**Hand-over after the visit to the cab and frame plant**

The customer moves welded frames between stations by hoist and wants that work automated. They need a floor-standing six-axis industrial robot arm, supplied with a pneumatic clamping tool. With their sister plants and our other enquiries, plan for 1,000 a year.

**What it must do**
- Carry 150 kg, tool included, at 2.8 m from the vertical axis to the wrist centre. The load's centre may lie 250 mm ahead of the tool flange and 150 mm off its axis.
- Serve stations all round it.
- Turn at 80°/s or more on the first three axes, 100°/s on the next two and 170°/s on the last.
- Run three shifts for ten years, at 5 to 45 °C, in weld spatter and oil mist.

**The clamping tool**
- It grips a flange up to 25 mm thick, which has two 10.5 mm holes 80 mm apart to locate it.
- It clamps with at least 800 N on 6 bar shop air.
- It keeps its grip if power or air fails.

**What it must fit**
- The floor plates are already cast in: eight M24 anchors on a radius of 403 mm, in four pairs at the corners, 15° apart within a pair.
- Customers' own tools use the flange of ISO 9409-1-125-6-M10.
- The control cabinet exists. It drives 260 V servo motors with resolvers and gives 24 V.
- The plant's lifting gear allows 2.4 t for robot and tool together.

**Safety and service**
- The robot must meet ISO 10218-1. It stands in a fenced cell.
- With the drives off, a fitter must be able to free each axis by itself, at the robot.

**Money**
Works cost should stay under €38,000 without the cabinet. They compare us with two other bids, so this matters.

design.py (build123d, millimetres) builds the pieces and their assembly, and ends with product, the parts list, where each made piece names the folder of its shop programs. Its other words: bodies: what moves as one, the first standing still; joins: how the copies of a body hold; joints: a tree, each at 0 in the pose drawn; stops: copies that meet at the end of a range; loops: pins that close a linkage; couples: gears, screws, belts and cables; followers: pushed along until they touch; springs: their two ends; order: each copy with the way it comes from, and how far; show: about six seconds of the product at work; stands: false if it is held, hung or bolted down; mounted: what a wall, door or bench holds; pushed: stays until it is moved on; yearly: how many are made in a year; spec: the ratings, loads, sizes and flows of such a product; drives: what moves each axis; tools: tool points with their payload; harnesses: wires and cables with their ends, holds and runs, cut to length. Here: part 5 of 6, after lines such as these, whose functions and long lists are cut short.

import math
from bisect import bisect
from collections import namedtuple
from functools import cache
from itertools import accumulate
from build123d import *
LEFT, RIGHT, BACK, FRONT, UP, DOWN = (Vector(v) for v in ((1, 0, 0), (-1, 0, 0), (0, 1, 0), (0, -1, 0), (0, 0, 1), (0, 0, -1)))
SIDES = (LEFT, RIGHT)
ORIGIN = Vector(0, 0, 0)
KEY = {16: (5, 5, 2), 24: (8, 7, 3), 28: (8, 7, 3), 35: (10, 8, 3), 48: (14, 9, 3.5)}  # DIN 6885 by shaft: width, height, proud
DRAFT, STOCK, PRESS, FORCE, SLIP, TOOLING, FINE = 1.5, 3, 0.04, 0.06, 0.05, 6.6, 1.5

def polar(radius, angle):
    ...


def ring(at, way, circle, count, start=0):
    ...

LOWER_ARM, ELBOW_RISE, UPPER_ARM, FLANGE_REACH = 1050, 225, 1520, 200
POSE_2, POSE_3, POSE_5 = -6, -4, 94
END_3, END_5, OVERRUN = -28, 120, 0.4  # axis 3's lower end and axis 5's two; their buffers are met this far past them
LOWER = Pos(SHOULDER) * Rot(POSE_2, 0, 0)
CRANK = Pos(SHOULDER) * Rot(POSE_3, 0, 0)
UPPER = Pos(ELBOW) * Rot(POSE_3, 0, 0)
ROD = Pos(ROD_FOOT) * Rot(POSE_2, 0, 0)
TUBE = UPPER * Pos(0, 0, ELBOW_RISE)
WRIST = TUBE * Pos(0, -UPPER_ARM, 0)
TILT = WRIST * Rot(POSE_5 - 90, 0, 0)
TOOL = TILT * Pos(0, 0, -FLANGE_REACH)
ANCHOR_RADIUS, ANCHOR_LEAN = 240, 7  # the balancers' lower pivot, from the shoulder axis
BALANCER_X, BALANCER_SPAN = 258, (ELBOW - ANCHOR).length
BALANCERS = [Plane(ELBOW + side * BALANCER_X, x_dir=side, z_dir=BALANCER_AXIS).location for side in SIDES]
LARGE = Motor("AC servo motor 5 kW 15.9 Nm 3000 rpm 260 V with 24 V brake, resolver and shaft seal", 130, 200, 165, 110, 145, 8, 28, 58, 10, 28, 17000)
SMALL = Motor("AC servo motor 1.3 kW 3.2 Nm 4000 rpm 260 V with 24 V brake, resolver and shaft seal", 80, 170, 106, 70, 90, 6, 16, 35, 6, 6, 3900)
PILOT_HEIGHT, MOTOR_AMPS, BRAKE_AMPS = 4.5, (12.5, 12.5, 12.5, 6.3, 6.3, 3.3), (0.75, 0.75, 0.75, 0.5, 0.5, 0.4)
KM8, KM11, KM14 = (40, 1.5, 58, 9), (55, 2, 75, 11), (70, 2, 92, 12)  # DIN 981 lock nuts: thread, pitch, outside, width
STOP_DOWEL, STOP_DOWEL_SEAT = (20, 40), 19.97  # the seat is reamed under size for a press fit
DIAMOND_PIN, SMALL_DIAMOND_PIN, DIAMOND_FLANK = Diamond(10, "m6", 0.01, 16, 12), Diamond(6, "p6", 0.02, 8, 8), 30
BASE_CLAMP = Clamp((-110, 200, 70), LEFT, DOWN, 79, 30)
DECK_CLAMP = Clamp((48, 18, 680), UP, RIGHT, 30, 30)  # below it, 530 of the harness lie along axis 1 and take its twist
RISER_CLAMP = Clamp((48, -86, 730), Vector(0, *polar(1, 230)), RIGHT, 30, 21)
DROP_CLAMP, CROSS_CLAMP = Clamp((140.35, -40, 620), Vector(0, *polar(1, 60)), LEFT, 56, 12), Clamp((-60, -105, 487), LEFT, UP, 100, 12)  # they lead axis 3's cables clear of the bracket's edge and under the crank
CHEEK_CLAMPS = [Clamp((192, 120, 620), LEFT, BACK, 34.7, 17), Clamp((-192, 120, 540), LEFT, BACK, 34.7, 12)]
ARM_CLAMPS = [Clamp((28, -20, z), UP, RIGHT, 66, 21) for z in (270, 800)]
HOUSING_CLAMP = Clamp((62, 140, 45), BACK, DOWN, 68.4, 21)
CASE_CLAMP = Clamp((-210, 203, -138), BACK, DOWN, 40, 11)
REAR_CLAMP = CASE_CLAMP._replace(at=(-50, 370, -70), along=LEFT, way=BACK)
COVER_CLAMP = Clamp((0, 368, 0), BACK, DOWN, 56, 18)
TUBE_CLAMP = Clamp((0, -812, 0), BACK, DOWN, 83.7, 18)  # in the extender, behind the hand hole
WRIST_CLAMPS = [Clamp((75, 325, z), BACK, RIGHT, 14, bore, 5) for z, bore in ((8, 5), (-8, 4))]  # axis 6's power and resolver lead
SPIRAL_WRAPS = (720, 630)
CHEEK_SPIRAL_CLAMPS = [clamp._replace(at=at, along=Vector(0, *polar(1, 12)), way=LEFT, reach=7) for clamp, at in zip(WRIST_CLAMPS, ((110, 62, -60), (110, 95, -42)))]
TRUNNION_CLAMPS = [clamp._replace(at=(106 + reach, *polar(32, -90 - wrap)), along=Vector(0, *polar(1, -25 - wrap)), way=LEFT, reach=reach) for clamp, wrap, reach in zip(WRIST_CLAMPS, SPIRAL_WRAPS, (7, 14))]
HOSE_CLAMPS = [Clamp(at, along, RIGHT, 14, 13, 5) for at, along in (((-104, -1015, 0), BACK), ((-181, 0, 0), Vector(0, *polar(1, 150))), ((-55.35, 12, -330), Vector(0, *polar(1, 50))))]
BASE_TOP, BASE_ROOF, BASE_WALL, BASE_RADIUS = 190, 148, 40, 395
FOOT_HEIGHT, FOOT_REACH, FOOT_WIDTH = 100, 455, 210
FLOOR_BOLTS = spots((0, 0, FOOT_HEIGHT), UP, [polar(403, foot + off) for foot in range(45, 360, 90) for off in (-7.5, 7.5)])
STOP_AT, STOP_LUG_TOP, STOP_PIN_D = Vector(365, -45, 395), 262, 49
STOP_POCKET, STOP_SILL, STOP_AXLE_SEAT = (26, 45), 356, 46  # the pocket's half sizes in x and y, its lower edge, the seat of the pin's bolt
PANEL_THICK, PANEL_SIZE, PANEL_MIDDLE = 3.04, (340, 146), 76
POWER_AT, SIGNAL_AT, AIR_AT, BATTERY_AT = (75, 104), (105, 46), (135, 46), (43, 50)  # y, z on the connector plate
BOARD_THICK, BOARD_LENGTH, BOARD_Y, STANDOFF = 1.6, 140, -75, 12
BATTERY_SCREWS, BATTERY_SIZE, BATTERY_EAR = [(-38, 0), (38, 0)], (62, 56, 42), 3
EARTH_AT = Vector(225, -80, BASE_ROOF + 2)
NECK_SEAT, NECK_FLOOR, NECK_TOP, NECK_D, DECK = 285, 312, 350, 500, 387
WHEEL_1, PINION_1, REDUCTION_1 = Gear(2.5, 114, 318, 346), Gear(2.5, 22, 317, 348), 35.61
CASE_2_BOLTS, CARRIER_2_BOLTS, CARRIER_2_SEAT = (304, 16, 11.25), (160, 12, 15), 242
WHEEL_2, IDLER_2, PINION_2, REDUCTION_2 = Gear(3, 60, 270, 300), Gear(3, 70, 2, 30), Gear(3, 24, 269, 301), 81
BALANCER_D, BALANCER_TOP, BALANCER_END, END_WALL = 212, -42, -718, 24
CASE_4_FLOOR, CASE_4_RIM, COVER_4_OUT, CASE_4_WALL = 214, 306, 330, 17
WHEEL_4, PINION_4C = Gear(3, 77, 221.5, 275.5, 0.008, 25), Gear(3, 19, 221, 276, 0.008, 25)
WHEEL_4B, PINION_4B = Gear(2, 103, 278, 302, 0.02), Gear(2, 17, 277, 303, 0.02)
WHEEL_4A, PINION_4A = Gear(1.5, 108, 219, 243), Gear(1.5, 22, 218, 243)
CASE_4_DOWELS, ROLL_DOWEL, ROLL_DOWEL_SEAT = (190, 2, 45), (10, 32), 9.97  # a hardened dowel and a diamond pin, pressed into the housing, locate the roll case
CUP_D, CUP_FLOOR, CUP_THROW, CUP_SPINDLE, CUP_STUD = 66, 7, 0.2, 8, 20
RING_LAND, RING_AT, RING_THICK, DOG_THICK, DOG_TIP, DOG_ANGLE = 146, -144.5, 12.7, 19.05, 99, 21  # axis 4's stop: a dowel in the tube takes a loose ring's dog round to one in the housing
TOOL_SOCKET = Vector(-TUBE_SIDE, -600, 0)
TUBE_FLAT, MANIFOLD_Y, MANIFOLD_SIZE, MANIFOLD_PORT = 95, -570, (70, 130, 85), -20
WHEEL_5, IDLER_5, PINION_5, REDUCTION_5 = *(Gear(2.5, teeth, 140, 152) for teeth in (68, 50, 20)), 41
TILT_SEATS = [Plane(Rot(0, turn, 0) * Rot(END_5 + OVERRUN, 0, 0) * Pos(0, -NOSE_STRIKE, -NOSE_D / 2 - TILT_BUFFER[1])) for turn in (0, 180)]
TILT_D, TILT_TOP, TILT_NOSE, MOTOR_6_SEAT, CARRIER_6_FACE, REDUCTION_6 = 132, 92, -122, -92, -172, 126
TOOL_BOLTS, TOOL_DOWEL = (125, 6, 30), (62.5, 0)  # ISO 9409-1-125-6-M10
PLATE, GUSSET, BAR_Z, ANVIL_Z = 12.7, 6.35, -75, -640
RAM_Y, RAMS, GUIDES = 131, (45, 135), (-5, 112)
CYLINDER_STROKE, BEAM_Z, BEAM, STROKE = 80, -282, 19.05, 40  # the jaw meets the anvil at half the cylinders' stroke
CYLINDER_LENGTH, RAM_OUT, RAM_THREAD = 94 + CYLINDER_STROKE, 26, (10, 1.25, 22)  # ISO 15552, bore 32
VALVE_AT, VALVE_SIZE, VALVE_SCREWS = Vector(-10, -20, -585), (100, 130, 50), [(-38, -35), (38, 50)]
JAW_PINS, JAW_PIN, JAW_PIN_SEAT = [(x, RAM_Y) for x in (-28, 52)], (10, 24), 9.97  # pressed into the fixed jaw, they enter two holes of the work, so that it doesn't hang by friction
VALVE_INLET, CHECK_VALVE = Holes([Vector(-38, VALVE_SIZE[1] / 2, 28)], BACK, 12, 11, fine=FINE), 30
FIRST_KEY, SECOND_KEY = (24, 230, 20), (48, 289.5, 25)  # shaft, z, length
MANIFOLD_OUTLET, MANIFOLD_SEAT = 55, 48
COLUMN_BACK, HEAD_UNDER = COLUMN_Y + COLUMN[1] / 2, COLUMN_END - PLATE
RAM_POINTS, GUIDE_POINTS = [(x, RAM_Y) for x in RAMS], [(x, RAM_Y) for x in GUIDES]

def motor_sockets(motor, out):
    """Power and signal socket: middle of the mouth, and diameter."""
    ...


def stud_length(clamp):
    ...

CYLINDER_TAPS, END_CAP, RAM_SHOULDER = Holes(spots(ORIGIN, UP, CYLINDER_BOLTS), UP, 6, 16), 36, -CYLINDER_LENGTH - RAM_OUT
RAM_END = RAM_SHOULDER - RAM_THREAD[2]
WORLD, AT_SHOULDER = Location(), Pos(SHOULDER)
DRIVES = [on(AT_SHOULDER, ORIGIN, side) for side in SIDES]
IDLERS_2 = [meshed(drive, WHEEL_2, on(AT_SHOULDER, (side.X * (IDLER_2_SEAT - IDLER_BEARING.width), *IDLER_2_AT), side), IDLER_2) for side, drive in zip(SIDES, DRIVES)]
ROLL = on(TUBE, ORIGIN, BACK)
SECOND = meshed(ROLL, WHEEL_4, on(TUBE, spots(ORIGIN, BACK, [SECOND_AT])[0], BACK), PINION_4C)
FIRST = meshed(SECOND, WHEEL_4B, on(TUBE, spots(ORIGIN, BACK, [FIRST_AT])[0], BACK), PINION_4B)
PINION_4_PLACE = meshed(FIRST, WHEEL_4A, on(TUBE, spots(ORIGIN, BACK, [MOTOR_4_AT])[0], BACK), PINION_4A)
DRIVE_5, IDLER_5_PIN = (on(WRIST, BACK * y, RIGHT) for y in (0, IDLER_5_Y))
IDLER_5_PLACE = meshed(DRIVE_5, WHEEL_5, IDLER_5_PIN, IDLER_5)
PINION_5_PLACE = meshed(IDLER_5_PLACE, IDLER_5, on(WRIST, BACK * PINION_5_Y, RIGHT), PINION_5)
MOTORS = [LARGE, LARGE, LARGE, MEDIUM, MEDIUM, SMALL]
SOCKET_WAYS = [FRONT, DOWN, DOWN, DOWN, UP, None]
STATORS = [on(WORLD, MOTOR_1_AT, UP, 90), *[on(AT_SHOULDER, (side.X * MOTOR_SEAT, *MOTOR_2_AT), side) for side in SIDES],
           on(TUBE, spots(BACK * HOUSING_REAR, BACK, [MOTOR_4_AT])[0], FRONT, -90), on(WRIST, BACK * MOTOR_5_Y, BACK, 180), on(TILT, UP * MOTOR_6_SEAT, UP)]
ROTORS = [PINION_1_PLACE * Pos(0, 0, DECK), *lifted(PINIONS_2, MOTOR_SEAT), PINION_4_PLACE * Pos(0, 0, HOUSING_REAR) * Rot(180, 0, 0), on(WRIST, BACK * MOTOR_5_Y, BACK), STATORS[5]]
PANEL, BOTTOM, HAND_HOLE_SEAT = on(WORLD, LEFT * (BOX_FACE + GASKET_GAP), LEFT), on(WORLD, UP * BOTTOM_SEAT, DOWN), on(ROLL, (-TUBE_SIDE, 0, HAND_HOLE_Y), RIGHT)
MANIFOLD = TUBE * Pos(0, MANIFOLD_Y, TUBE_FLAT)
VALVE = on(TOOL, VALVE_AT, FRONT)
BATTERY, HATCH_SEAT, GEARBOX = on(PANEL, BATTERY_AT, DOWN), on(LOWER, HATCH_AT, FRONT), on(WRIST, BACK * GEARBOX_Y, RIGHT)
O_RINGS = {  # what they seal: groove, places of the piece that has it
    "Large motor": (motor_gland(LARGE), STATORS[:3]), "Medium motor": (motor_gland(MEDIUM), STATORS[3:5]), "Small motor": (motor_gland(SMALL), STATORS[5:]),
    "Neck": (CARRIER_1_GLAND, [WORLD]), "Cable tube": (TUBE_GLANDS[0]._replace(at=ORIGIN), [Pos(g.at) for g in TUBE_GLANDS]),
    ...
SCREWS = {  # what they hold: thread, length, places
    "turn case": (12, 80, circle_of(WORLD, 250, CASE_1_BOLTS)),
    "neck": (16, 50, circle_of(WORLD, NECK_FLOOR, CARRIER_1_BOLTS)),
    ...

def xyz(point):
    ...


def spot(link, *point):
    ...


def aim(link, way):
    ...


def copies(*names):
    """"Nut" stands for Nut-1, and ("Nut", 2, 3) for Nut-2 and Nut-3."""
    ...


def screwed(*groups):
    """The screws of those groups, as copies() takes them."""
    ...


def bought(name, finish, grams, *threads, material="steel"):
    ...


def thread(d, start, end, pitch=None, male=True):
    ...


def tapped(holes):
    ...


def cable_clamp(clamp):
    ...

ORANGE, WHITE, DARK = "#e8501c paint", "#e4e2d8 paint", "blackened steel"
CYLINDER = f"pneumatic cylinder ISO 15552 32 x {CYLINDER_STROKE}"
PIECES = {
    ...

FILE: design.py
    "Nut": bought("lock nut DIN 981 KM11", ORANGE, 160, thread(KM11[0], 0, KM11[3], KM11[1], False)),
    "Centring nut": bought("lock nut DIN 981 KM14", ORANGE, 240, thread(KM14[0], 0, KM14[3], KM14[1], False)),
    "Floor bolt": bought("hexagon anchor bolt M24 with washer", DARK, 650, thread(24, -40, -FOOT_HEIGHT)),
    "Oil plug": bought("taper screw plug DIN 906 M16 x 1.5", "zinc steel", 12, thread(16, 0, -10, FINE)),
    "Air fitting": bought("push-in fitting M12 x 1.5 with O-ring for hose 8", "brass", 20, thread(12, 0, -9, FINE), material="brass"),
    "Air inlet": bought("push-in bulkhead fitting M16 x 1.5 for hose 8", "brass", 60, thread(16, 0, -24, FINE), material="brass"),
    "Power socket": bought("heavy-duty panel socket size 24B, 46 poles and earth, 16 A 500 V, with its seal", "grey paint", 340, material="aluminium"),
    "Signal socket": bought("panel socket M23, 17 poles 7 A", "nickel", 90, material="brass"),
    "Tool socket": bought("panel socket M12, 4 poles, with a moulded-in lead", "nickel", 25, thread(16, 0, -18, FINE), material="brass"),
    "Brake button": bought("push button 12 x 12 with a long plunger, 24 V 50 mA", "black plastic", 2, material="PA6"),
    "Battery": bought("NiCd battery pack 7.2 V 1.4 Ah with 1 A fuse and leads", "black plastic", 330, material="ABS"),
    "Cylinder body": bought(CYLINDER, "aluminium", 520, *tapped(CYLINDER_TAPS), material="aluminium"),
    "Cylinder ram": bought(CYLINDER, "chrome", 170, thread(RAM_THREAD[0], RAM_SHOULDER, RAM_END, RAM_THREAD[1])),
    "Valve": bought("valve block with one bistable 5/2 valve, two solenoids 24 V 2 W, two outlets a side and pilot-operated check valves", "#aeb8c0 paint", 900, *tapped(VALVE_INLET), material="aluminium"),
    "Check valve": bought("screw-in non-return valve M12 x 1.5 with O-ring for hose 8", "brass", 28, thread(12, 0, -9, FINE), material="brass"), "Locating pin": {"bought": "ISO2338 {}x{}".format(*JAW_PIN)},
    **{f"{name} cable clamp": cable_clamp(clamp) for name, clamp in (
        ("Base", BASE_CLAMP), ("Deck", DECK_CLAMP), ("Riser", RISER_CLAMP), ("Left", CHEEK_CLAMPS[0]), ("Right", CHEEK_CLAMPS[1]), ("Arm", ARM_CLAMPS[0]),
        ("Housing", HOUSING_CLAMP), ("Case", CASE_CLAMP), ("Cover", COVER_CLAMP), ("Tube", TUBE_CLAMP), ("Wrist", WRIST_CLAMPS[0]), ("Resolver", WRIST_CLAMPS[1]),
        ("Drop", DROP_CLAMP), ("Cross", CROSS_CLAMP), ("Spiral", TRUNNION_CLAMPS[0]), ("Fork", CHEEK_SPIRAL_CLAMPS[1]), ("Trunnion", TRUNNION_CLAMPS[1]))},
    "Hose clamp": cable_clamp(HOSE_CLAMPS[0]),
    **{name: bought("parallel key DIN 6885 A {} x {} x {}".format(*KEY[shaft][:2], length), "steel", grams) for name, (shaft, _, length), grams in (("Key", FIRST_KEY, 8), ("Second key", SECOND_KEY, 22))},
    "Roll dowel": bought("hardened dowel pin ISO 8734 {} x {}".format(*ROLL_DOWEL), "steel", 19), "Cup nut": {"bought": f"ISO4035 M{CUP_STUD}x{FINE}"},
    "Dowel": {"bought": "ISO2338 10x24"}, "Cover dowel": {"bought": "ISO2338 6x16"}, "Standoff": {"bought": f"STANDOFF M3x{STANDOFF}"},
    **{name: bought(f"hardened and ground diamond dowel pin {size.d} {size.fit}, shank {size.shank} long, head {size.head}", "steel", grams)
       for name, size, grams in (("Diamond pin", DIAMOND_PIN, 14), ("Cover diamond pin", SMALL_DIAMOND_PIN, 3), ("Flange dowel", SMALL_DIAMOND_PIN, 3))},
    "Stop dowel": bought("hardened dowel pin ISO 8734 {} x {}".format(*STOP_DOWEL), "steel", 97), "Socket nut": {"bought": "ISO10511 M4"},
    "Inlet nut": {"bought": "ISO4035 M16x1.5"}, "Ram nut": {"bought": "ISO4035 M10x1.25"},
    "Large end washer": bought("washer ISO 7094 10", "steel", 19), "Small end washer": bought("washer ISO 7094 6", "steel", 5), "Wheel end washer": bought("washer ISO 7094 12", "steel", 43),
    "Stop shim": bought("shim washer DIN 988 20 x 28 x 1", "steel", 2), "Preload shim": bought("laminated shim 120 x 132 x 2, peeled to about 1 to preload the tube's bearings", "steel", 19),
    "Idler shim": bought("shim washer DIN 988 20 x 28 x 1", "steel", 2), "Sleeve bush": bought("PTFE-lined plain bush ISO 3547 16 x 18 x 25", "bronze", 10),
    "Rod bush": bought("PTFE-lined plain bush ISO 3547 60 x 65 x 20", "bronze", 75), "Guide bush": bought("PTFE-lined plain bush ISO 3547 40 x 44 x 40", "bronze", 80),
    "Wiper": bought("rod wiper 60 x 68 x 4", "black rubber", 4, material="rubber NBR"),
    **{f"{name} O-ring": {"bought": f"ORING {seat.bore:g}x{seat.cord}"} for name, (seat, _) in O_RINGS.items()},  # NBR
    **{f"Screw M{d}x{length}": {"bought": f"ISO4762 M{d}x{length}", "finish": DARK} for d, length, _ in SCREWS.values()},
}

# ---------------------------------------------------------------- what moves as one
MOTOR_COPIES = [[(f"{name} {part}", k) for part in ("motor", "brake", "resolver", "rotor")]
                for name, k in (("Turn", 1), ("Shoulder", 1), ("Shoulder", 2), ("Roll", 1), ("Tilt", 1), ("Twist", 1))]
MOTOR_RINGS = [(f"{size} motor O-ring", k + 1) for size, count in (("Large", 3), ("Medium", 2), ("Small", 1)) for k in range(count)]


def both(*names):
    return [(name, 1, 2) for name in names]


def numbered(k, *names):
    return [(name, k) for name in names]


def stators(*axes):
    return [part for axis in axes for part in (*MOTOR_COPIES[axis - 1][:3], MOTOR_RINGS[axis - 1], *screwed(f"motor {axis}"))]


def pinion_fixing(axis):
    return [("Large end washer", axis) if axis < 4 else "Small end washer", *screwed(f"pinion {axis}")]


SHELL_PIECES = ("Balancer shell", "Balancer cap", "Cap eye", "Balancer end wall", "Guide ring", "Clamp ring", "Guide tube", "Rod bush", "Wiper", "Outer spring", "Inner spring", "Eye bearing outer")
BODIES = {
    "base": copies("Base"),
    "frame": copies("Frame", "Neck", "Turn reducer carrier", "Cable tube", "Harness bracket", "Stop bracket", "Crank buffer", *stators(1, 2, 3),
                    "Neck O-ring", *both("Cable tube O-ring", "Cheek O-ring", "Gear case gasket", "Stop shim"),
                    *both("Shoulder reducer case", "Idler pin", "Idler bearing inner", "Anchor shaft"), "Gear case left", "Gear case right",
                    ("Support washer", 3, 4, 7, 8), ("Eye bearing inner", 3, 4), ("Lock nut", 3, 4), ("Oil plug", *range(1, 6), *range(9, 14)), ("Dowel", 1, 2, 3), "Diamond pin", *both("Stop dowel"),
                    "Deck cable clamp", "Riser cable clamp", "Left cable clamp", "Right cable clamp", "Drop cable clamp", "Cross cable clamp", "Gaiter",
                    *screwed("neck", "frame", "cable tube", "harness bracket", "stop bracket", "stop pin", "case 2", "case 3", "gear case 2", "gear case 3")),
    "stop pin": copies("Stop pin"),
    "input 1": copies("Centre wheel", "Turn reducer input", *screwed("centre wheel")),
    "rotor 1": copies("Turn rotor", "Turn pinion", *pinion_fixing(1)),
    **{f"input {k + 1}": copies(*numbered(k, "Shoulder wheel", "Shoulder reducer input", "Wheel end washer"), *screwed(f"wheel {k + 1}")) for k in (1, 2)},
    **{f"idler {k + 1}": copies(*numbered(k, "Shoulder idler", "Idler bearing outer")) for k in (1, 2)},
    **{f"rotor {k + 1}": copies(*numbered(k, "Shoulder rotor", "Shoulder pinion"), *pinion_fixing(k + 1)) for k in (1, 2)},
    "lower arm": copies("Lower arm", "Hatch", "Shoulder reducer carrier", "Hub bearing outer", *both("Rod buffer"), "Elbow shaft", ("Support washer", 1, 2, 5, 6),
                        "Hatch O-ring", "Inner hub O-ring", "Outer hub O-ring",
                        *both("Elbow journal", "Elbow bearing inner", "Centring nut", "Nut", "Eye bearing inner", "Lock nut", "Arm cable clamp"), *screwed("carrier 2")),
    "crank": copies("Crank", "Counterweight", ("Shoulder reducer carrier", 2), "Hub bearing inner", "Rod pin", "Rod spacer", "Rod bearing inner", ("Lock nut", 5),
                    *numbered(2, "Inner hub O-ring", "Outer hub O-ring"), *screwed("carrier 3", "counterweight")),
    "parallel rod": copies("Parallel rod", *both("Rod bearing outer")),
    **{f"balancer {k}": copies(*numbered(k, *SHELL_PIECES), *screwed(f"clamp ring {k}")) for k in (1, 2)},
    **{f"piston {k}": copies(*numbered(k, "Piston rod", "Guide bush", "Balancer piston", "Stop tube", "End buffer", "Rod plug", "Rod eye"), ("Eye bearing outer", k + 2)) for k in (1, 2)},
    "upper arm": copies("Arm housing", "Roll case", "Roll cover", "Tube seal", "Sleeve seal", "Front bearing outer", "Rear bearing outer", *stators(4),
                        *both("Elbow bearing outer", "First bearing outer", "Second bearing outer"), "Cover dowel", "Cover diamond pin", *numbered(2, "Rod pin", "Rod spacer", "Rod bearing inner"),
                        "Roll case O-ring", "Roll cover gasket", "Eccentric cup", "Setting cup", "Cup spindle", "Cup nut", "Cup O-ring", "Roll dowel", ("Diamond pin", 2), ("Stop dowel", 4),
                        ("Lock nut", 6), ("Oil plug", 6, 7, 14), "Housing cable clamp", *both("Case cable clamp"), "Cover cable clamp", *screwed("roll case", "roll cover")),
    "second shaft": copies("Second shaft", "Second wheel", "Second key", *both("Second bearing inner")),
    "first shaft": copies("First shaft", "First wheel", "Key", *both("First bearing inner")),
    "rotor 4": copies("Roll rotor", "Roll pinion", *pinion_fixing(4)),
    "arm tube": copies("Arm tube", "Arm extender", "Wrist fork", "Front bearing inner", "Rear bearing inner", "Roll wheel", "Cable sleeve", "Air manifold", "Hose rail", "Tool socket",
                       "Gear cover", "Cable cover", "Tilt gearbox case", "Tilt reducer case", "Trunnion bearing outer", *stators(5), *both("Air fitting", "Hose clamp", "Tilt buffer"),
                       "Tilt idler pin", "Tilt idler bearing inner", "Idler shim", ("Oil plug", 8), "Tube cable clamp", "Wrist cable clamp", "Resolver cable clamp", "Spiral cable clamp", "Fork cable clamp", ("Stop dowel", 3),
                       ("Roll dowel", 2, 3, 4), "Preload shim", "Roll wheel O-ring", "Gearbox O-ring", "Tilt case O-ring", "Gear cover gasket", "Cable cover gasket", "Plug cover", "Plug cover gasket",
                       *screwed("roll wheel", "manifold", "rail", "extender", "plug cover", "wrist", "gearbox", "case 5", "gear cover", "cable cover")),
    "stop ring": copies("Stop ring", "Stop dog"),
    "input 5": copies("Tilt wheel", "Tilt reducer input"),
    "idler 5": copies("Tilt idler", "Tilt idler bearing outer"),
    "pinion 5": copies("Tilt pinion", "Tilt gearbox output"),
    "rotor 5": copies("Tilt rotor", "Tilt gearbox input"),
    "tilt body": copies("Tilt body", "Tilt reducer carrier", "Tilt carrier O-ring", "Trunnion", "Trunnion bearing inner", "Motor cap", "Twist reducer case", *stators(6),
                        ("Spiral cable clamp", 2), "Trunnion cable clamp", ("Oil plug", 15), *screwed("carrier 5", "trunnion", "twist case", "motor cap")),
    "rotor 6": copies("Twist rotor", "Twist reducer input"),
    "tool": copies("Tool flange", "Twist reducer carrier", ("Dowel", 4), "Flange dowel", "Tool plate", "Tool column", "Cylinder bar", "Head plate", "Tool wall", "Fixed jaw", "Valve",
                   *both("Tool gusset", "Guide sleeve", "Cylinder body"), ("Hose clamp", 3), "Centring boss", ("Sleeve bush", 1, 2, 3, 4), "Check valve", *both("Locating pin"),
                   *screwed("flange", "tool", "cylinders", "fixed jaw", "valve")),
    "jaw": copies("Moving jaw", "Cross beam", *both("Guide rod", "Cylinder ram", "Ram nut"), *screwed("moving jaw")),
}


def joined(how, piece, *others):
    return [[other, *copies(piece), how] for other in copies(*others)]


JOINS = [
    *joined("press", "Connector plate", ("Standoff", *range(1, 13))), *joined("solder", "Brake board", ("Brake button", *range(1, 7))),
    *joined("press", "Neck", "Dowel", "Diamond pin"), *joined("press", "Frame", ("Dowel", 2, 3), *both("Anchor shaft", "Stop dowel")), *joined("press", "Cable tube", "Gaiter"),
    *joined("press", "Turn rotor", "Turn pinion"), *joined("press", "Roll rotor", "Roll pinion"), *joined("press", "Hatch O-ring", "Hatch", "Lower arm"),
    *joined("press", "Gear case left", "Idler pin"), *joined("press", "Gear case right", ("Idler pin", 2)),
    *joined("press", "Lower arm", *both("Elbow journal")), *joined("press", "Crank", "Hub bearing inner", "Rod pin"), *joined("press", "Parallel rod", *both("Rod bearing outer")),
    *joined("press", "Arm housing", ("Rod pin", 2), *both("Elbow bearing outer"), "Front bearing outer", "Rear bearing outer", "Tube seal", ("Stop dowel", 4)),
    *joined("press", "Arm tube", "Front bearing inner", "Rear bearing inner", ("Stop dowel", 3)), *joined("press", "Roll wheel", "Cable sleeve"), *joined("weld", "Stop ring", "Stop dog"),
    *joined("press", "Roll case", "Cover dowel", "Cover diamond pin"), *joined("press", "Roll cover", "Sleeve seal"),
    *joined("press", "Arm housing", "Roll dowel", ("Diamond pin", 2)), *joined("press", "Arm tube", ("Roll dowel", 2, 3, 4)),
    *joined("press", "First shaft", "First wheel", "Key", *both("First bearing inner")), *joined("press", "Second shaft", "Second wheel", "Second key", *both("Second bearing inner")),
    *joined("press", "Wrist fork", "Tilt idler pin"), *joined("press", "Tilt idler", "Tilt idler bearing outer"), *joined("press", "Trunnion", "Trunnion bearing inner"),
    *joined("press", "Tilt reducer input", "Tilt wheel"), *joined("press", "Tilt gearbox output", "Tilt pinion"),
    *[[f"{a}-{k}", f"{b}-{k + skip}", how] for k in (1, 2) for a, b, skip, how in (
        ("Shoulder pinion", "Shoulder rotor", 0, "press"), ("Rod pin", "Rod bearing inner", 0, "press"),
        ("Shoulder idler", "Idler bearing outer", 0, "press"), ("End buffer", "Piston rod", 0, "press"),
        ("Cap eye", "Eye bearing outer", 0, "press"), ("Rod eye", "Eye bearing outer", 2, "press"), ("Piston rod", "Guide bush", 0, "press"), ("Guide ring", "Rod bush", 0, "press"),
        ("Cap eye", "Balancer cap", 0, "weld"), ("Rod eye", "Rod plug", 0, "weld"), ("Balancer end wall", "Balancer shell", 0, "weld"))],
    *joined("press", "Tool flange", ("Dowel", 4), "Flange dowel"), *joined("press", "Guide sleeve", ("Sleeve bush", 1, 3)), *joined("press", ("Guide sleeve", 2), ("Sleeve bush", 2, 4)),
    *joined("weld", "Tool column", "Tool plate", "Head plate", *both("Tool gusset")), *joined("weld", "Tool plate", *both("Tool gusset")), *joined("weld", "Cylinder bar", "Tool column", *both("Tool gusset")),
    *joined("weld", "Head plate", "Tool wall", *both("Guide sleeve", "Tool gusset")), *joined("press", "Fixed jaw", *both("Locating pin")),
]

# ---------------------------------------------------------------- joints and gearing
RANGE_2, RANGE_3, RANGE_5 = [-70 - POSE_2, 85 - POSE_2], [END_3 - POSE_3, 110 - POSE_3], [-END_5 - POSE_5, END_5 - POSE_5]


def hinge(name, parent, child, link, way=UP, **words):
    return {"name": name, "type": "hinge", "on": parent, "moves": child, "at": xyz(link.position), "axis": aim(link, way), **words}


def spinner(name, parent, link, way=UP):
    return hinge(name, parent, name, link, way)


def balancer_travel(axis_2):
    lean = math.radians(axis_2 + POSE_2 - ANCHOR_LEAN)
    return round(math.sqrt(LOWER_ARM ** 2 + ANCHOR_RADIUS ** 2 - 2 * LOWER_ARM * ANCHOR_RADIUS * math.cos(lean)) - BALANCER_SPAN, 1)


def stop_swing():
    """The angle at which the stop pin lies against the lower edge of its pocket. The base's lug takes it there just past 180 degrees of axis 1."""
    half = STOP_POCKET[1]
    drop = STOP_AT.Z - STOP_SILL - half * math.tan(math.radians(DRAFT))
    return math.floor(10 * math.degrees(math.acos(STOP_PIN_D / 2 / math.hypot(half, drop)) - math.atan2(drop, half))) / 10


# The stop ring rides with the tube until the housing's dowel holds its dog; the tube then goes on so far, and stops at 304 degrees.
RING_SWING = math.floor(10 * (180 - DOG_ANGLE - math.degrees(math.asin(STOP_DOWEL[0] / RING_LAND)))) / 10


def mesh(follows, drive, pinion, wheel, *between):
    return {"follows": follows, "drive": drive, "ratio": -wheel.teeth / pinion.teeth, "between": copies(*between)}


def reduced(follows, drive, ratio, *between):
    return {"follows": follows, "drive": drive, "ratio": ratio, "between": copies(*between), "unit": True}


JOINTS = [
    hinge("axis 1", "base", "frame", Pos(0, 0, BASE_TOP), range=[-180, 180]),
    # The controller also keeps axes 2 and 3 within 65 degrees of each other; a range can't say so, and each is listed whole, with the other near the middle of that same range
    hinge("axis 2", "frame", "lower arm", AT_SHOULDER, LEFT, range=RANGE_2, after={"axis 3": 14}),
    hinge("axis 3", "frame", "crank", AT_SHOULDER, LEFT, range=RANGE_3, after={"axis 2": 48}),
    hinge("elbow", "lower arm", "upper arm", UPPER, LEFT),
    hinge("rod foot", "crank", "parallel rod", ROD, LEFT),
    hinge("axis 4", "upper arm", "arm tube", ROLL, range=[-300, 300]),
    hinge("axis 5", "arm tube", "tilt body", WRIST, LEFT, range=RANGE_5),
    hinge("axis 6", "tilt body", "tool", TILT * Pos(0, 0, CARRIER_6_FACE), range=[-300, 300]),
    {"name": "jaw", "type": "slide", "on": "tool", "moves": "jaw", "at": spot(TOOL, *GUIDE_POINTS[0], HEAD_UNDER), "axis": aim(TOOL, DOWN), "range": [0, STROKE]},
    hinge("stop pin", "frame", "stop pin", Pos(STOP_AT), LEFT, range=[-stop_swing(), stop_swing()], holds_by="load"),  # it hangs plumb by its weight until the lug pushes it
    hinge("stop ring", "arm tube", "stop ring", ROLL * Pos(0, 0, RING_AT), range=[-RING_SWING, RING_SWING], holds_by="load"),
    *[hinge(f"balancer {k}", "lower arm", f"balancer {k}", place, LEFT) for k, place in enumerate(BALANCERS, 1)],
    *[{"name": f"piston {k}", "type": "slide", "on": f"balancer {k}", "moves": f"piston {k}", "at": spot(place, 0, 0, BALANCER_END), "axis": aim(place, DOWN),
       "range": [balancer_travel(ANCHOR_LEAN - POSE_2) - 1, balancer_travel(RANGE_2[1]) + 1]} for k, place in enumerate(BALANCERS, 1)],
    spinner("input 1", "frame", Pos(0, 0, NECK_SEAT)), spinner("rotor 1", "frame", ROTORS[0]),
    *[spinner(f"{name} {k + 2}", "frame", place) for k in (0, 1) for name, place in (("input", DRIVES[k] * Pos(0, 0, CARRIER_2_SEAT)), ("idler", IDLERS_2[k]), ("rotor", ROTORS[k + 1]))],
    *[spinner(name, "upper arm", place * Pos(0, 0, CASE_4_FLOOR)) for name, place in (("second shaft", SECOND), ("first shaft", FIRST), ("rotor 4", PINION_4_PLACE))],
    *[spinner(name, "arm tube", place * Pos(0, 0, WHEEL_5.start), DOWN) for name, place in (("input 5", DRIVE_5), ("idler 5", IDLER_5_PLACE), ("pinion 5", PINION_5_PLACE))],
    spinner("rotor 5", "arm tube", ROTORS[4]), spinner("rotor 6", "tilt body", ROTORS[5]),
]
COUPLES = [
    reduced("input 1", "axis 1", REDUCTION_1, "Turn reducer input", "Turn reducer carrier"), mesh("rotor 1", "input 1", PINION_1, WHEEL_1, "Turn pinion", "Centre wheel"),
    *[couple for k, n in ((1, 2), (2, 3)) for couple in (
        reduced(f"input {n}", f"axis {n}", REDUCTION_2 * SIDES[k - 1].X, *numbered(k, "Shoulder reducer input", "Shoulder reducer carrier")),
        mesh(f"idler {n}", f"input {n}", IDLER_2, WHEEL_2, *numbered(k, "Shoulder idler", "Shoulder wheel")),
        mesh(f"rotor {n}", f"idler {n}", PINION_2, IDLER_2, *numbered(k, "Shoulder pinion", "Shoulder idler")))],
    mesh("second shaft", "axis 4", PINION_4C, WHEEL_4, "Second shaft", "Roll wheel"), mesh("first shaft", "second shaft", PINION_4B, WHEEL_4B, "First shaft", "Second wheel"),
    mesh("rotor 4", "first shaft", PINION_4A, WHEEL_4A, "Roll pinion", "First wheel"),
    reduced("input 5", "axis 5", REDUCTION_5, "Tilt reducer input", "Tilt reducer carrier"),
    mesh("idler 5", "input 5", IDLER_5, WHEEL_5, "Tilt idler", "Tilt wheel"), mesh("pinion 5", "idler 5", PINION_5, IDLER_5, "Tilt pinion", "Tilt idler"),
    reduced("rotor 5", "pinion 5", 1, "Tilt gearbox input", "Tilt gearbox output"), reduced("rotor 6", "axis 6", REDUCTION_6, "Twist reducer input", "Twist reducer carrier"),
]
# Rated: motor x ratio x 0.9 (0.8 to 0.85 in the wrist); peak: what reducer or motor bears. With 150 kg at full stretch, weight asks 7,000 N m of axis 2,
# of which the balancers leave 1,900 at most to the drive, and 4,000 N m of axis 3, of which the counterweight leaves 1,300.
RATINGS = [(2640, 7700, 97), (2890, 7700, 89), (2890, 7700, 89), (865, 2590, 120), (900, 2700, 120), (340, 1000, 190)]  # N m rated and peak, degrees a second


# ---------------------------------------------------------------- order of assembly
def put(link, way, travel, *names):
    """One step for each name, from the same side; a list goes in as one."""
    return [{"put": [n] if n[0] == "@" else copies(*n) if isinstance(n, list) else copies(n), "from": aim(link, way), "travel": travel} for n in names]


def lead_in(link, name, *moves):
    """A step whose way has corners; the moves lead from its place outward."""
    return [{"put": copies(name), "path": [aim(link, move) for move in moves]}]


def screw(*groups):
    return [step for g in groups for step in put(SCREWS[g][2][0], UP, SCREWS[g][1] + 2, *screwed(g))]


def screw_singly(name):
    return [{**step, "put": [copy]} for step in screw(name) for copy in step["put"]]


def group(name, first, *rest):
    return [{"group": name, "steps": [{"put": copies(*first) if isinstance(first, list) else copies(first)}, *sum(rest, [])]}]


def pair(name, k=1):
    return numbered(k, f"{name} bearing inner", f"{name} bearing outer")


def clamp_step(link, clamp, name):
    return put(link, clamp.way, stud_length(clamp) + 2, name)


def motor_steps(axis, pinion):
    place, name = STATORS[axis - 1], f"motor {axis}"
    return group(name, MOTOR_COPIES[axis - 1], put(place, DOWN, 70, MOTOR_RINGS[axis - 1], pinion, *pinion_fixing(axis))) + put(place, UP, 90, f"@{name}") + screw(name)

def shoulder_steps(k, case):
    side, n = SIDES[k - 1], k + 1
    return [*group(f"reducer {n}", numbered(k, "Shoulder reducer case", "Shoulder reducer carrier", "Shoulder reducer input"),
                   put(WORLD, -side, 80, *numbered(k, "Cheek O-ring", "Inner hub O-ring", "Outer hub O-ring"))),
            *put(WORLD, side, 200, f"@reducer {n}"), *screw(f"case {n}", f"carrier {n}"),
            *put(WORLD, side, 100, *numbered(k, "Shoulder wheel", "Wheel end washer")), *screw(f"wheel {n}"),
            *put(WORLD, side, 100, ("Dowel", k + 1), ("Anchor shaft", k), ("Gear case gasket", k)),
            *group(f"idler {n}", ("Shoulder idler", k), put(WORLD, -side, 60, pair("Idler", k), ("Idler pin", k))),
            *group(f"gear case {n}", case, put(WORLD, -side, 130, f"@idler {n}"), put(WORLD, side, 20, ("Oil plug", 2 * k, 2 * k + 1, 2 * k + 8, 2 * k + 9))),
            *put(WORLD, side, 120, f"@gear case {n}"), *screw(f"gear case {n}"), *motor_steps(n, ("Shoulder pinion", k))]


def balancer_steps(k):
    place, side = BALANCERS[k - 1], SIDES[k - 1]
    return [*group(f"cap {k}", ("Balancer cap", k), put(place, UP, 20, ("Cap eye", k)), put(WORLD, side, 40, pair("Eye", k)), put(place, DOWN, 50, ("Guide tube", k))),
            *group(f"foot {k}", ("Rod plug", k), put(place, DOWN, 20, ("Rod eye", k)), put(WORLD, side, 40, pair("Eye", k + 2))),
            *group(f"piston {k}", ("Piston rod", k), put(place, UP, 400, *numbered(k, "End buffer", "Stop tube")), put(place, UP, 50, *numbered(k, "Balancer piston", "Guide bush"))),
            *group(f"guide {k}", ("Guide ring", k), put(place, DOWN, 30, *numbered(k, "Rod bush", "Wiper"))),
            *group(f"balancer {k}", ("Balancer shell", k), put(place, DOWN, 40, ("Balancer end wall", k), f"@guide {k}", ("Clamp ring", k)), screw(f"clamp ring {k}"),
                   put(place, UP, 740, *numbered(k, "Outer spring", "Inner spring"), f"@piston {k}", f"@cap {k}"), put(place, DOWN, 40, f"@foot {k}")),
            *put(WORLD, side, 80, ("Support washer", k, k + 2), f"@balancer {k}", ("Support washer", k + 4, k + 6), ("Lock nut", k, k + 2))]


# Taper and needle bearings go in ring by ring, and are listed as pairs; a press holds the springs down while a balancer is closed
ORDER = [
    {"put": copies("Base")}, *screw("earth"), *clamp_step(WORLD, BASE_CLAMP, "Base cable clamp"),
    *put(WORLD, UP, 120, ["Turn reducer case", "Turn reducer carrier", "Turn reducer input"]), *screw("turn case"),
    *put(WORLD, UP, 60, "Neck O-ring", "Neck"), *screw("neck"), *put(WORLD, RIGHT, 20, ("Oil plug", 9)), *put(WORLD, UP, 40, "Centre wheel", "Dowel", "Diamond pin"), *screw("centre wheel"),
    *put(WORLD, UP, 40, "Frame"), *screw("frame"),
    *group("cable tube", "Cable tube", put(WORLD, DOWN, 220, ("Cable tube O-ring", 2), "Cable tube O-ring")), *put(WORLD, UP, 240, "@cable tube"), *screw("cable tube"),
    *put(WORLD, UP, 30, "Gaiter", "Harness bracket", "Oil plug", "Crank buffer", "Cross cable clamp"), *screw("harness bracket"), *motor_steps(1, "Turn pinion"),
    *clamp_step(WORLD, DROP_CLAMP, "Drop cable clamp"),
    *clamp_step(WORLD, DECK_CLAMP, ["Deck cable clamp", "Riser cable clamp"]), *clamp_step(WORLD, CHEEK_CLAMPS[0], ["Left cable clamp", "Right cable clamp"]),
    *put(WORLD, LEFT, 60, *both("Stop dowel"), "Stop bracket"), *screw("stop bracket"), *put(WORLD, UP, 220, "Stop pin", *both("Stop shim")), *screw("stop pin"),
    *group("lower arm", "Lower arm", lead_in(LOWER, "Arm cable clamp", RIGHT * 60, DOWN * 450), lead_in(LOWER, ("Arm cable clamp", 2), RIGHT * 60, UP * 450),
           lead_in(LOWER, "Crank", LEFT * 56, Vector(0, 300, -60)), put(WORLD, RIGHT, 40, pair("Hub")),
           put(WORLD, RIGHT, 120, "Rod pin"), put(LOWER, BACK, 20, *both("Rod buffer"))),
    *put(WORLD, UP, 500, "@lower arm"), *shoulder_steps(1, "Gear case left"), *shoulder_steps(2, "Gear case right"),
    *group("stop ring", "Stop ring", put(ROLL, UP, 20, "Stop dog")),
    *group("tube", "Arm tube", put(ROLL, UP, 420, "Tube seal", pair("Front"), "@stop ring"), put(TUBE, UP, 30, ("Stop dowel", 3))),
    *group("first shaft", "First shaft", put(FIRST, LEFT, 15, "Key"), put(ROLL, DOWN, 50, "First wheel", pair("First"))),
    *group("second shaft", "Second shaft", put(SECOND, LEFT, 15, "Second key"), put(ROLL, UP, 50, "Second wheel", ("Second bearing inner", 2)),
           put(ROLL, DOWN, 50, "Second bearing inner")),
    *group("roll case", "Roll case", put(ROLL, DOWN, 20, "Roll case O-ring")), *group("roll wheel", "Roll wheel", put(ROLL, DOWN, 20, "Preload shim", "Roll wheel O-ring")),
    *group("setting cup", "Setting cup", put(ROLL, UP, 50, "Cup O-ring")), *group("roll cover", "Roll cover", put(ROLL, DOWN, 70, "Sleeve seal", "@setting cup")),
    *group("upper arm", "Arm housing", put(WORLD, LEFT, 40, pair("Elbow")), put(WORLD, RIGHT, 120, pair("Elbow", 2), ("Rod pin", 2)), clamp_step(UPPER, HOUSING_CLAMP, "Housing cable clamp"),
           put(ROLL, DOWN, 420, "@tube"), put(TUBE, UP, 40, ("Stop dowel", 4)), put(ROLL, UP, 40, pair("Rear"), ("Roll dowel", *range(1, 5)), ("Diamond pin", 2), "@roll case"), screw("roll case"),
           put(ROLL, UP, 140, "Eccentric cup", "Second bearing outer", "@roll wheel"), screw("roll wheel"),
           put(ROLL, UP, 140, "Cable sleeve", "@first shaft", "@second shaft", ("Second bearing outer", 2), "Cup spindle", pair("First", 2)),
           put(ROLL, UP, 140, "Cover dowel", "Cover diamond pin", "Roll cover gasket", "@roll cover"), screw("roll cover"),
           put(ROLL, UP, 30, "Cup nut", ("Oil plug", 6, 7)), put(TUBE, LEFT, 20, ("Oil plug", 14)),
           clamp_step(TUBE, CASE_CLAMP, "Case cable clamp"), clamp_step(TUBE, REAR_CLAMP, ("Case cable clamp", 2)), clamp_step(TUBE, COVER_CLAMP, "Cover cable clamp")),
    *put(LOWER, UP, 200, "@upper arm"), *put(WORLD, LEFT, 440, "Elbow shaft"),
    *[step for k, side in enumerate(SIDES, 1) for step in put(WORLD, side, 200, *numbered(k, "Elbow journal", "Centring nut", "Nut"))],
    *motor_steps(4, "Roll pinion"),
    *group("parallel rod", "Parallel rod", put(WORLD, LEFT, 40, pair("Rod"), pair("Rod", 2))), *put(WORLD, LEFT, 60, "@parallel rod", *both("Rod spacer"), ("Lock nut", 5, 6)),
    *put(CRANK, BACK, 40, "Counterweight"), *screw_singly("counterweight"), *balancer_steps(1), *balancer_steps(2),
    *group("manifold", "Air manifold", put(TUBE, DOWN, 15, "Air fitting"), put(TUBE, FRONT, 15, ("Air fitting", 2))),
    *put(TUBE, UP, 30, "@manifold", "Hose rail"), *screw("manifold", "rail"), *put(ROLL, DOWN, 20, "Arm extender"), *screw("extender"),
    *lead_in(TUBE, "Tube cable clamp", DOWN * 30, FRONT * 320), *put(TUBE, RIGHT, 25, "Tool socket"),
    *[step for k in (4, 5) for step in group(f"motor {k + 1}", MOTOR_COPIES[k], put(STATORS[k], DOWN, 70, MOTOR_RINGS[k]))],
    *group("gearbox", ["Tilt gearbox case", "Tilt gearbox input", "Tilt gearbox output"], put(GEARBOX, DOWN, 150, "Gearbox O-ring")),
    *group("axis 6", ["Twist reducer case", "Twist reducer carrier", "Twist reducer input"], put(TILT, UP, 50, "@motor 6"), screw("motor 6")),
    *group("reducer 5", ["Tilt reducer case", "Tilt reducer carrier", "Tilt reducer input"], put(WORLD, LEFT, 40, "Tilt case O-ring", "Tilt carrier O-ring")),
    *group("trunnion", "Trunnion", put(WORLD, RIGHT, 30, pair("Trunnion"))), *group("flange", "Tool flange", put(TILT, UP, 20, "Flange dowel"), put(TILT, DOWN, 20, ("Dowel", 4))),
    *group("idler 5", "Tilt idler", put(WORLD, RIGHT, 60, pair("Tilt idler"), "Tilt idler pin"), put(WORLD, LEFT, 30, "Idler shim")),
    *group("wrist", "Wrist fork", *[lead_in(WRIST, f"{name} cable clamp", RIGHT * 8, BACK * 120) for name in ("Wrist", "Resolver")],
           put(WORLD, RIGHT, 210, "@gearbox"), screw("gearbox"), put(ROLL, UP, 180, "@motor 5"), screw("motor 5"),
           *[put(WRIST, seat.z_dir, 20, ("Tilt buffer", k)) for k, seat in enumerate(TILT_SEATS, 1)],
           put(ROLL, DOWN, 220, "Tilt body"), put(WORLD, RIGHT, 80, "@reducer 5"), put(WORLD, LEFT, 50, "@trunnion"),
           screw("case 5", "carrier 5", "trunnion"), put(WORLD, RIGHT, 50, "Tilt wheel", "Tilt pinion", "@idler 5"), put(WORLD, LEFT, 190, ("Oil plug", 15)),
           put(WORLD, RIGHT, 20, "Gear cover gasket", "Gear cover", ("Oil plug", 8)), screw("gear cover"), put(TILT, DOWN, 220, "@axis 6"), screw("twist case"),
           put(WORLD, LEFT, 20, [*both("Spiral cable clamp"), "Fork cable clamp", "Trunnion cable clamp"]), put(TILT, DOWN, 20, "@flange"), screw("flange"),
           put(WORLD, LEFT, 20, "Cable cover gasket", "Cable cover"), put(TILT, UP, 20, "Motor cap"), screw("cable cover", "motor cap")),
    *put(ROLL, DOWN, 170, "@wrist"), *screw_singly("wrist"),
    *group("brake board", "Brake board", put(WORLD, LEFT, 10, ("Brake button", *range(1, 7)))),
    *group("connector plate", "Connector plate", put(WORLD, LEFT, 40, ("Standoff", *range(1, 13)), "Power socket", "Signal socket", "Air inlet", "Button membrane", "Button guard"),
           put(WORLD, RIGHT, 30, "Inlet nut", "Battery"), screw("power socket", "signal socket", "button guard", "battery"),
           put(WORLD, RIGHT, 30, ("Socket nut", *range(1, 9)), "Measuring board", "@brake board"), screw("boards")),
    *put(WORLD, LEFT, 60, "Connector plate gasket", "@connector plate"), *screw("panel"), *put(WORLD, RIGHT, 20, "Plug cover gasket", "Plug cover"), *screw("plug cover"),
    *put(WORLD, DOWN, 20, "Bottom cover gasket", "Bottom cover"), *screw("bottom cover"),
    *[step for k, at in enumerate(FLOOR_BOLTS, 1) for step in lead_in(WORLD, ("Floor bolt", k), UP * 110, Vector(at.X, at.Y, 0))],
    *group("hatch", "Hatch", put(HATCH_SEAT, DOWN, 10, "Hatch O-ring")), *put(LOWER, FRONT, 30, "@hatch"),
    *[step for k in (1, 2) for step in group(f"cylinder {k}", numbered(k, "Cylinder body", "Cylinder ram"), put(TOOL, DOWN, 25, ("Ram nut", k)))],
    *group("cylinders", "Cross beam", put(TOOL, UP, 20, "@cylinder 1", "@cylinder 2")), *group("fixed jaw", "Fixed jaw", put(TOOL, UP, 20, *both("Locating pin"))),
    *group("tool", "Tool plate", put(TOOL, DOWN, 20, "Tool column"), put(TOOL, LEFT, 20, "Tool gusset"), put(TOOL, RIGHT, 20, ("Tool gusset", 2)), put(TOOL, BACK, 20, "Cylinder bar"),
           put(TOOL, DOWN, 20, "Head plate", *both("Guide sleeve"), "Tool wall"), put(TOOL, DOWN, 45, *both("Sleeve bush")), put(TOOL, UP, 45, ("Sleeve bush", 3, 4), "Centring boss"),
           put(TOOL, BACK, 70, "@cylinders"), screw("cylinders"), put(TOOL, DOWN, 300, *both("Guide rod"), "Moving jaw"), screw("moving jaw"), put(TOOL, DOWN, 20, "@fixed jaw"), screw("fixed jaw"),
           put(TOOL, FRONT, 20, "Valve"), screw("valve"), put(TOOL, UP, 12, "Check valve")),
    *put(TOOL, DOWN, 30, "@tool"),
    *[step for k, at in zip(screwed("tool")[0][1:], ring(ORIGIN, UP, *TOOL_BOLTS)) for step in lead_in(TOOL, ("Screw M10x35", k), DOWN * 110, at * 3)],
    *put(WORLD, RIGHT, 10, ("Hose clamp", 1, 2, 3)),
]


# ---------------------------------------------------------------- wiring
# The controller stands in its own cabinet; its stop button opens the motor contactors and the brake release.
# Motors: 3 x 260 V from one servo driver each, 12.5 A (axes 1-3), 6.3 A (4, 5), 3.3 A (6): power socket, three screened single cores each, one thin cable for axis 6.
# Earth: a wire to each motor, and one from the power socket to the base's own screw.
# Brakes: 24 V, 3.7 A in all: signal socket, brake board, two wires each. RELEASE frees them all. HAND feeds the six guarded buttons, each through two transistors in series;
#   the cabinet switches it on only with the drives off, and takes it away if MONITOR shows a shorted transistor. Each brake has a fuse, and a 37 V clamp that drops its current in 35 ms.
# Resolvers and thermistors: measuring board, 24 V 0.2 A and RS-485 on the signal socket, fused 7.2 V battery; one cable of screened pairs each.
# Screens: each has a drain wire with a pin of its own in every plug, but for the supply cable's, which shares the ground pin at the measuring board. Those of the motor cores go to earth at the power socket, the others to the measuring board's ground.
# Tool valve: CLOSE and OPEN, 24 V 0.1 A, each work one coil: signal socket, plug at the hand hole, tool socket. Air, 6 bar: inlet, manifold, check valve, valve block, cylinders.
#   The one valve feeds both cylinders and stays where it is without power; without air, the check valves keep them charged.
def plug(piece, by, link, at, out, row=None, **words):
    return {"on": copies(piece)[0], "by": by, "at": spot(link, at), "out": aim(link, out), **({"row": aim(link, row)} if row else {}), **words}


def held(piece, link, clamp):
    return {"by": copies(piece)[0], "at": spot(link, clamp.at), "along": aim(link, clamp.along)}


def led(link, *points):
    return [spot(link, p) for p in points]


def tied(*via):
    return {"via": list(via), "cover": "ties"}


def motor_plugs(k):
    motor, out = MOTORS[k - 1], SOCKET_WAYS[k - 1]
    kinds = ("M23 9", "M17 12") if motor is LARGE else ("M17 9", "M12 12")
    return {f"{name}{k}": plug(MOTOR_COPIES[k - 1][0], by, STATORS[k - 1], mouth, out, keyed="numbered sleeves")
            for name, by, (mouth, _) in zip(("mp", "fb"), kinds, motor_sockets(motor, out))}


def motor_tails(k, clamp, lengths, *points):
    return [tied(clamp, lengths[0], *points, f"mp{k}"), [clamp, lengths[1], *points, f"fb{k}"]]


def phases(k):
    return [(f"{phase}{k}", colour, MOTOR_AMPS[k - 1]) for phase, colour in zip("UVW", ("brown", "black", "grey"))]


def brake_leads(k):
    return [(f"BRAKE{k}", "red", BRAKE_AMPS[k - 1]), ("GND", "blue", BRAKE_AMPS[k - 1])]


def feedback(k):
    nets = (f"EXC{(k + 1) // 2}", "GND", f"X{k}", "GND", f"Y{k}", "GND", f"PTC{k - 1}", f"PTC{k}")
    return [(net, colour, 0.03) for net, colour in zip(nets, ("white", "brown", "green", "yellow", "grey", "pink", "blue", "red"))]


def cable(kind, start, end, cores, skip=0, first=1):
    """Its cores go to pins first, first + 1, ... at its end, and lie so many pins further on at its start."""
    return {"kind": kind, "from": start, "to": end, "cores": [[net, str(skip + n), str(n), colour, amps] for n, (net, colour, amps) in enumerate(cores, first)]}


def drained(plain, d, net, pins, drain=0.14):
    """A screened cable, d across, with its screen's drain wire on these two pins."""
    return {**plain, "d": d, "cores": [*plain["cores"], [net, *map(str, pins), f"screen {drain} mm2", 0]]}


def motor_cables(k):
    """Power cores and resolver cable of an axis. Those of axis 6 end at the wrist's two plugs."""
    row, block, (size, d) = (k - 1) % 2 * 9, POWER_PINS * (k - 1), MOTOR_CORES[k - 1]
    return [*[drained(cable(f"{len(cores)}x{size} {SCREENED} PTFE 600 V", "power", f"mp{k}", cores, block, n), d, "PE", (block + 4 + n, 6 + n), 0.25)
              for n, cores in enumerate([[core] for core in phases(k)] if k < 6 else [phases(k)], 1)],
            drained(cable(f"4x2x0.14 {SCREENED}", f"smb{(k + 3) // 2}", f"fb{k}", feedback(k), row), 4.4, "GND", (row + 9, 9))]


HOSE, VALVE_CORES = {"kind": "PU hose 8x6 white", "d": 8}, (("CLOSE", "brown", 0.1), ("OPEN", "black", 0.1), ("0V", "blue", 0.1))
MOTOR_CORES = [(2.5, 4.7)] * 3 + [(1.5, 4.1)] * 2 + [(0.5, 4.8)]  # section, diameter of the cable
POWER_PINS, SCREENED = 7, "screened torsion robot cable"  # for each motor: three phases, earth, three screens
# Axis 6's plugs lie behind the hand hole, beside the tilt motor's own. Its power cable passes over that motor, its resolver cable under it.
WRIST_PLUGS = [(title, end, by, up, (-56, 548, 37 * up)) for title, end, by, up in (("Wrist", "mp6", "Mini-Fit 2x4", 1), ("Wrist resolver", "fb6", "Micro-Fit 2x5", -1))]
TOOL_PLUG = (-66, -870, 42)  # the tool socket comes wired, and its lead is plugged behind the hand hole too


def spiral(k):
    """Points of a lead, from the fork's clamp inward to the trunnion's."""
    wrap, x = SPIRAL_WRAPS[k], TRUNNION_CLAMPS[k].at[0]
    return [(x, *polar(min(70 - turn / 60, 36 + (wrap - turn) / 6), -90 - turn)) for turn in range(0, wrap, 45)]


def wrist_harness(k, clamps, cover, lengths, **leads):
    title, end, by, up, at = WRIST_PLUGS[k]
    window = [(72, 250, 7 * up), (92, 207, -6 * up), (108, 180, -8 - 7 * up), (109, 140, -28 - 9 * up)]
    bore = [(x, *polar(r, -90 - SPIRAL_WRAPS[k] - turn)) for x, r, turn in ((TRUNNION_CLAMPS[k].at[0] - 1, 20, 55), (102, 14, 140))]
    return {"name": title, "after": "@flange", **leads,
            "ends": {"in": plug("Tilt motor", by, WRIST, at, FRONT, UP, mates=f"Manipulator.{end}", fitted_in_place=True),
                     "motor": plug("Twist motor", by, TILT, (SMALL.frame / 2 + SMALL.box, 0, 7 * up), LEFT, BACK)},
            "holds": {"clamp": held(clamps[0], WRIST, WRIST_CLAMPS[k]), "cheek": held(clamps[1], WRIST, CHEEK_SPIRAL_CLAMPS[k]), "trunnion": held(clamps[2], TILT, TRUNNION_CLAMPS[k])},
            "runs": [{"via": ["in", 295, *led(WRIST, (-35, 485, 62 * up), (15, 440, 68 * up), (62, 390, 35 * up)), "clamp", lengths[0], *led(WRIST, *window),
                              "cheek", lengths[1], *led(WRIST, *spiral(k)), "trunnion", lengths[2], *led(TILT, *bore), "motor"], **cover}]}


HOSE_LOOP = [(-180, 130, -70), (-135, 410, -170), (-90, 480, -360), (-65, 250, -420)]  # slack for axes 5 and 6, behind the tool
HARNESSES = [
    wrist_harness(0, ["Wrist cable clamp", "Spiral cable clamp", ("Spiral cable clamp", 2)], {"cover": "grey braid"}, (295, 740, 105), wires=[  # the braid is tinned copper; the last wire drains it
        [net, f"in.{n}", f"motor.{n}", f"AWG20 PTFE 600 V {colour}", amps] for n, (net, colour, amps) in enumerate([*phases(6), ("PE", "green-yellow", 0), *brake_leads(6), ("PE", "green-yellow", 0)], 1)]),
    wrist_harness(1, ["Resolver cable clamp", "Fork cable clamp", "Trunnion cable clamp"], {}, (265, 675, 110),
                  cables=[drained(cable(f"4x2x0.08 {SCREENED}", "in", "motor", feedback(6)), 3.8, "GND", (9, 9), 0.08)]),
    {"name": "Tool lead", "after": "Tool socket-1",
     "ends": {"socket": plug("Tool socket", "lead", TUBE, TOOL_SOCKET + LEFT * 18, LEFT, BACK, pitch=2.5), "in": plug("Arm extender", "Micro-Fit 2x2", TUBE, TOOL_PLUG, BACK, UP, mates="Manipulator.tool")},
     "runs": [["socket", 300, *led(TUBE, (-38, -660, 8), (-30, -755, 20), (-58, -820, 38)), "in"]], "cables": [cable("3x0.25 robot cable", "in", "socket", VALVE_CORES)]},
    {"name": "Manipulator", "after": "Lock nut-4",
     "ends": {"power": plug("Power socket", "heavy-duty 46", PANEL, (*POWER_AT, PANEL_THICK - 22), DOWN, LEFT, amps=16, fitted_in_place=True),
              "signal": plug("Signal socket", "M23 17", PANEL, (*SIGNAL_AT, PANEL_THICK - 20), DOWN, amps=7),
              "air": plug("Air inlet", "fitting", PANEL, (*AIR_AT, PANEL_THICK - 24), DOWN),
              **{f"smb{n}": {"board": "Measuring board-1", "ref": f"J{n}", "keyed": "numbered sleeves"} for n in (1, 2, 3, 4)},
              **{f"bu{n}": {"board": "Brake board-1", "ref": f"J{n}"} for n in (1, 2)},
              **{name: end for k in range(1, 6) for name, end in motor_plugs(k).items()},
              **{end: plug("Tilt motor", by, WRIST, at, BACK, UP, mates=f"{title}.in", after="@wrist") for title, end, by, _, at in WRIST_PLUGS},
              "manifold": plug("Air fitting", "fitting", MANIFOLD, (0, MANIFOLD_PORT, -18), DOWN),
              "tool": plug("Arm extender", "Micro-Fit 2x2", TUBE, TOOL_PLUG, FRONT, UP, mates="Tool lead.in")},
     "holds": {"base": held("Base cable clamp", WORLD, BASE_CLAMP), "deck": held("Deck cable clamp", WORLD, DECK_CLAMP), "riser": held("Riser cable clamp", WORLD, RISER_CLAMP),
               "left": held("Left cable clamp", WORLD, CHEEK_CLAMPS[0]), "right": held("Right cable clamp", WORLD, CHEEK_CLAMPS[1]),
               **{f"arm{k}": held(("Arm cable clamp", k), LOWER, clamp) for k, clamp in enumerate(ARM_CLAMPS, 1)},
               "housing": held("Housing cable clamp", UPPER, HOUSING_CLAMP), "case": held("Case cable clamp", TUBE, CASE_CLAMP),
               "cover": held("Cover cable clamp", TUBE, COVER_CLAMP), "tube": held("Tube cable clamp", TUBE, TUBE_CLAMP),
               "rear": held(("Case cable clamp", 2), TUBE, REAR_CLAMP), "drop": held("Drop cable clamp", WORLD, DROP_CLAMP), "cross": held("Cross cable clamp", WORLD, CROSS_CLAMP),
               "fan": {"at": [235, 0, 70], "along": xyz(LEFT)}, "fork": {"at": xyz(Vector(DECK_CLAMP.at) + UP * 25), "along": xyz(UP)}},
     "runs": [*[tied(end, length, "fan") for end, length in {"power": 170, "signal": 190, "air": 255, "smb1": 200, "smb2": 245, "smb3": 245, "smb4": 245, "bu1": 205, "bu2": 230}.items()],
              tied("fan", 620, [160, 80, 60], [165, 200, 50], [85, 280, 50], [-10, 235, 62], "base"),  # a service loop: the connector plate comes 200 out
              ["base", 1100, [-200, 195, 62], [-280, 105, 50], [-195, 5, 45], [-90, 0, 50], [0, 0, 150], [8, 5, 400], "deck", 25, "fork"],
              tied("fork", 350, [84, 72, 768], [122, 125, 695], "left"),
              *motor_tails(1, "left", (245, 245), [275, 168, 588]), *motor_tails(2, "left", (210, 230), [300, 116, 596]),
              tied("fork", 275, [95, -11, 768], "drop", 320, [132, -85, 535], [65, -110, 490], "cross", 365, [-130, -45, 500], [-128, 55, 530], "right"),
              *motor_tails(3, "right", (210, 225), [-300, 116, 552]),
              ["fork", 130, [48, -36, 760], "riser", 560, [40, -180, 680], [30, -255, 760], *led(LOWER, (28, -15, 130)), "arm1"], tied("arm1", 535, "arm2"),
              ["arm2", 460, *led(LOWER, (15, 5, 950)), *led(UPPER, (14, 56, -8), (32, 92, 32)), "housing"],
              tied("housing", 548, *led(TUBE, (62, 368, -172), (35, 473, -85)), "cover"), ["cover", 1210, *led(TUBE, (0, 0, 0)), "tube"],
              tied("housing", 358, *led(TUBE, (66, 298, -168), (35, 363, -100)), "rear", 303, *led(TUBE, (-150, 360, -90), (-205, 298, -132)), "case"),
              *motor_tails(4, "case", (160, 175)),
              ["tube", 430, *led(TUBE, (8, -862, 28), (14, -830, 58), (8, -760, 32), (0, -640, 28)), "manifold"], ["tube", 195, *led(TUBE, (-10, -890, 10), (-38, -920, 26)), "tool"],
              *[["tube", length, end] for end, length in {"mp5": 155, "fb5": 165, "mp6": 175, "fb6": 175}.items()]],
     "wires": [*[[net, f"bu2.{k + 6 * n}", f"mp{k}.{5 + n}", f"AWG22 flex {colour}", amps] for k in range(1, 7) for n, (net, colour, amps) in enumerate(brake_leads(k))],
               *[["PE", f"power.{POWER_PINS * k + 4}", f"mp{k + 1}.4", f"{size} mm2 flex 600 V green-yellow"] for k, (size, _) in enumerate(MOTOR_CORES)],
               *[[net, f"signal.{n + 6}", f"bu1.{n}", f"AWG20 {colour}", sum(BRAKE_AMPS)] for n, (net, colour) in enumerate((("HAND", "red"), ("RELEASE", "orange"), ("GND", "blue")), 1)],
               ["MONITOR", "signal.13", "bu1.4", "AWG22 white", 0.01]],
     "cables": [*[c for k in range(1, 7) for c in motor_cables(k)], {**HOSE, "from": "air", "to": "manifold"}, cable("3x0.25 robot cable", "signal", "tool", VALVE_CORES, 9),
                drained(cable("3x2x0.25 screened cable", "signal", "smb1", [(net, colour, 0.2) for net, colour in (
                    ("+24V", "red"), ("GND", "blue"), ("A", "white"), ("B", "brown"), ("PTC0", "grey"), ("PTC6", "pink"))]), 4.8, "GND", (14, 2))]},
    {"name": "Battery", "after": "@brake board",
     "ends": {"cells": plug("Battery", "lead", BATTERY, (-20, 15, BATTERY_SIZE[2]), UP, LEFT, pitch=2.5), "smb5": {"board": "Measuring board-1", "ref": "J5"}},
     "runs": [["cells", 75, "smb5"]],
     "wires": [["BAT", "cells.1", "smb5.1", "AWG24 red", 0.05], ["GND", "cells.2", "smb5.2", "AWG24 black", 0.05]]},
    {"name": "Earth", "after": "Lock nut-4",
     "ends": {"socket": plug("Power socket", "ferrule", PANEL, (POWER_AT[0] - 49, POWER_AT[1], PANEL_THICK - 22), DOWN),
              "base": plug(*screwed("earth"), "ring M6", WORLD, EARTH_AT + DOWN, FRONT, DOWN)},
     "runs": [["socket", 480, [330, 0, 125], [290, -120, 115], [270, -190, 110], [225, -160, 130], "base"]], "wires": [["PE", "socket.1", "base.1", "4 mm2 green-yellow"]]},
    {"name": "Tool supply",
     "ends": {"air": plug(("Air fitting", 2), "fitting", MANIFOLD, (0, -MANIFOLD_SIZE[1] / 2 - 18, MANIFOLD_OUTLET), FRONT),
              "socket": plug("Tool socket", "M12 4", TUBE, TOOL_SOCKET + RIGHT * 14, RIGHT, exit=aim(TUBE, FRONT)),
              "port": plug("Check valve", "fitting", VALVE, VALVE_INLET.points[0] + BACK * CHECK_VALVE, BACK), "coils": plug("Valve", "M12 4", VALVE, (-16, VALVE_SIZE[1] / 2, 28), BACK)},
     "holds": {f"clamp{k}": held(("Hose clamp", k), link, clamp) for k, (link, clamp) in enumerate(zip((TUBE, WRIST, TOOL), HOSE_CLAMPS), 1)},
     "runs": [["air", 425, *led(TUBE, (-80, -830, 85)), "clamp1"], ["socket", 415, "clamp1"],
              {"via": ["clamp1", 690, *led(WRIST, (-135, 420, 10), (-185, 330, 35), (-182, 70, 90), (-182, -25, 55)), "clamp2", 1230, *led(WRIST, *HOSE_LOOP), "clamp3"], "cover": "white sleeve"},
              *[["clamp3", length, *led(TOOL, (-52, -42, -425)), end] for end, length in (("port", 185), ("coils", 180))]],
     "cables": [{**HOSE, "from": "air", "to": "port"}, cable("3x0.25 robot cable", "socket", "coils", VALVE_CORES)]},
    *[{"name": f"Cylinder {k + 1} {name}",
       "ends": {"valve": plug("Valve", "fitting", VALVE, (12 + 22 * k, VALVE_SIZE[1] / 2, 20 + 18 * n), BACK),
                "port": plug(("Cylinder body", k + 1), "fitting", TOOL, (x + 10, RAM_Y - 23.5, BAR_Z - drop), FRONT)},
       "runs": [["valve", 530 - drop + 28 * k, *led(TOOL, (25 + 30 * k, -45 - 18 * n, -420), (x + 15, 20 - 20 * n, -290)), "port"]], "cables": [{"kind": "PU hose 6x4 white", "d": 6, "from": "valve", "to": "port"}]}
      for k, x in enumerate(RAMS) for n, (name, drop) in enumerate((("open", CYLINDER_LENGTH - 20), ("close", 20)))],
]
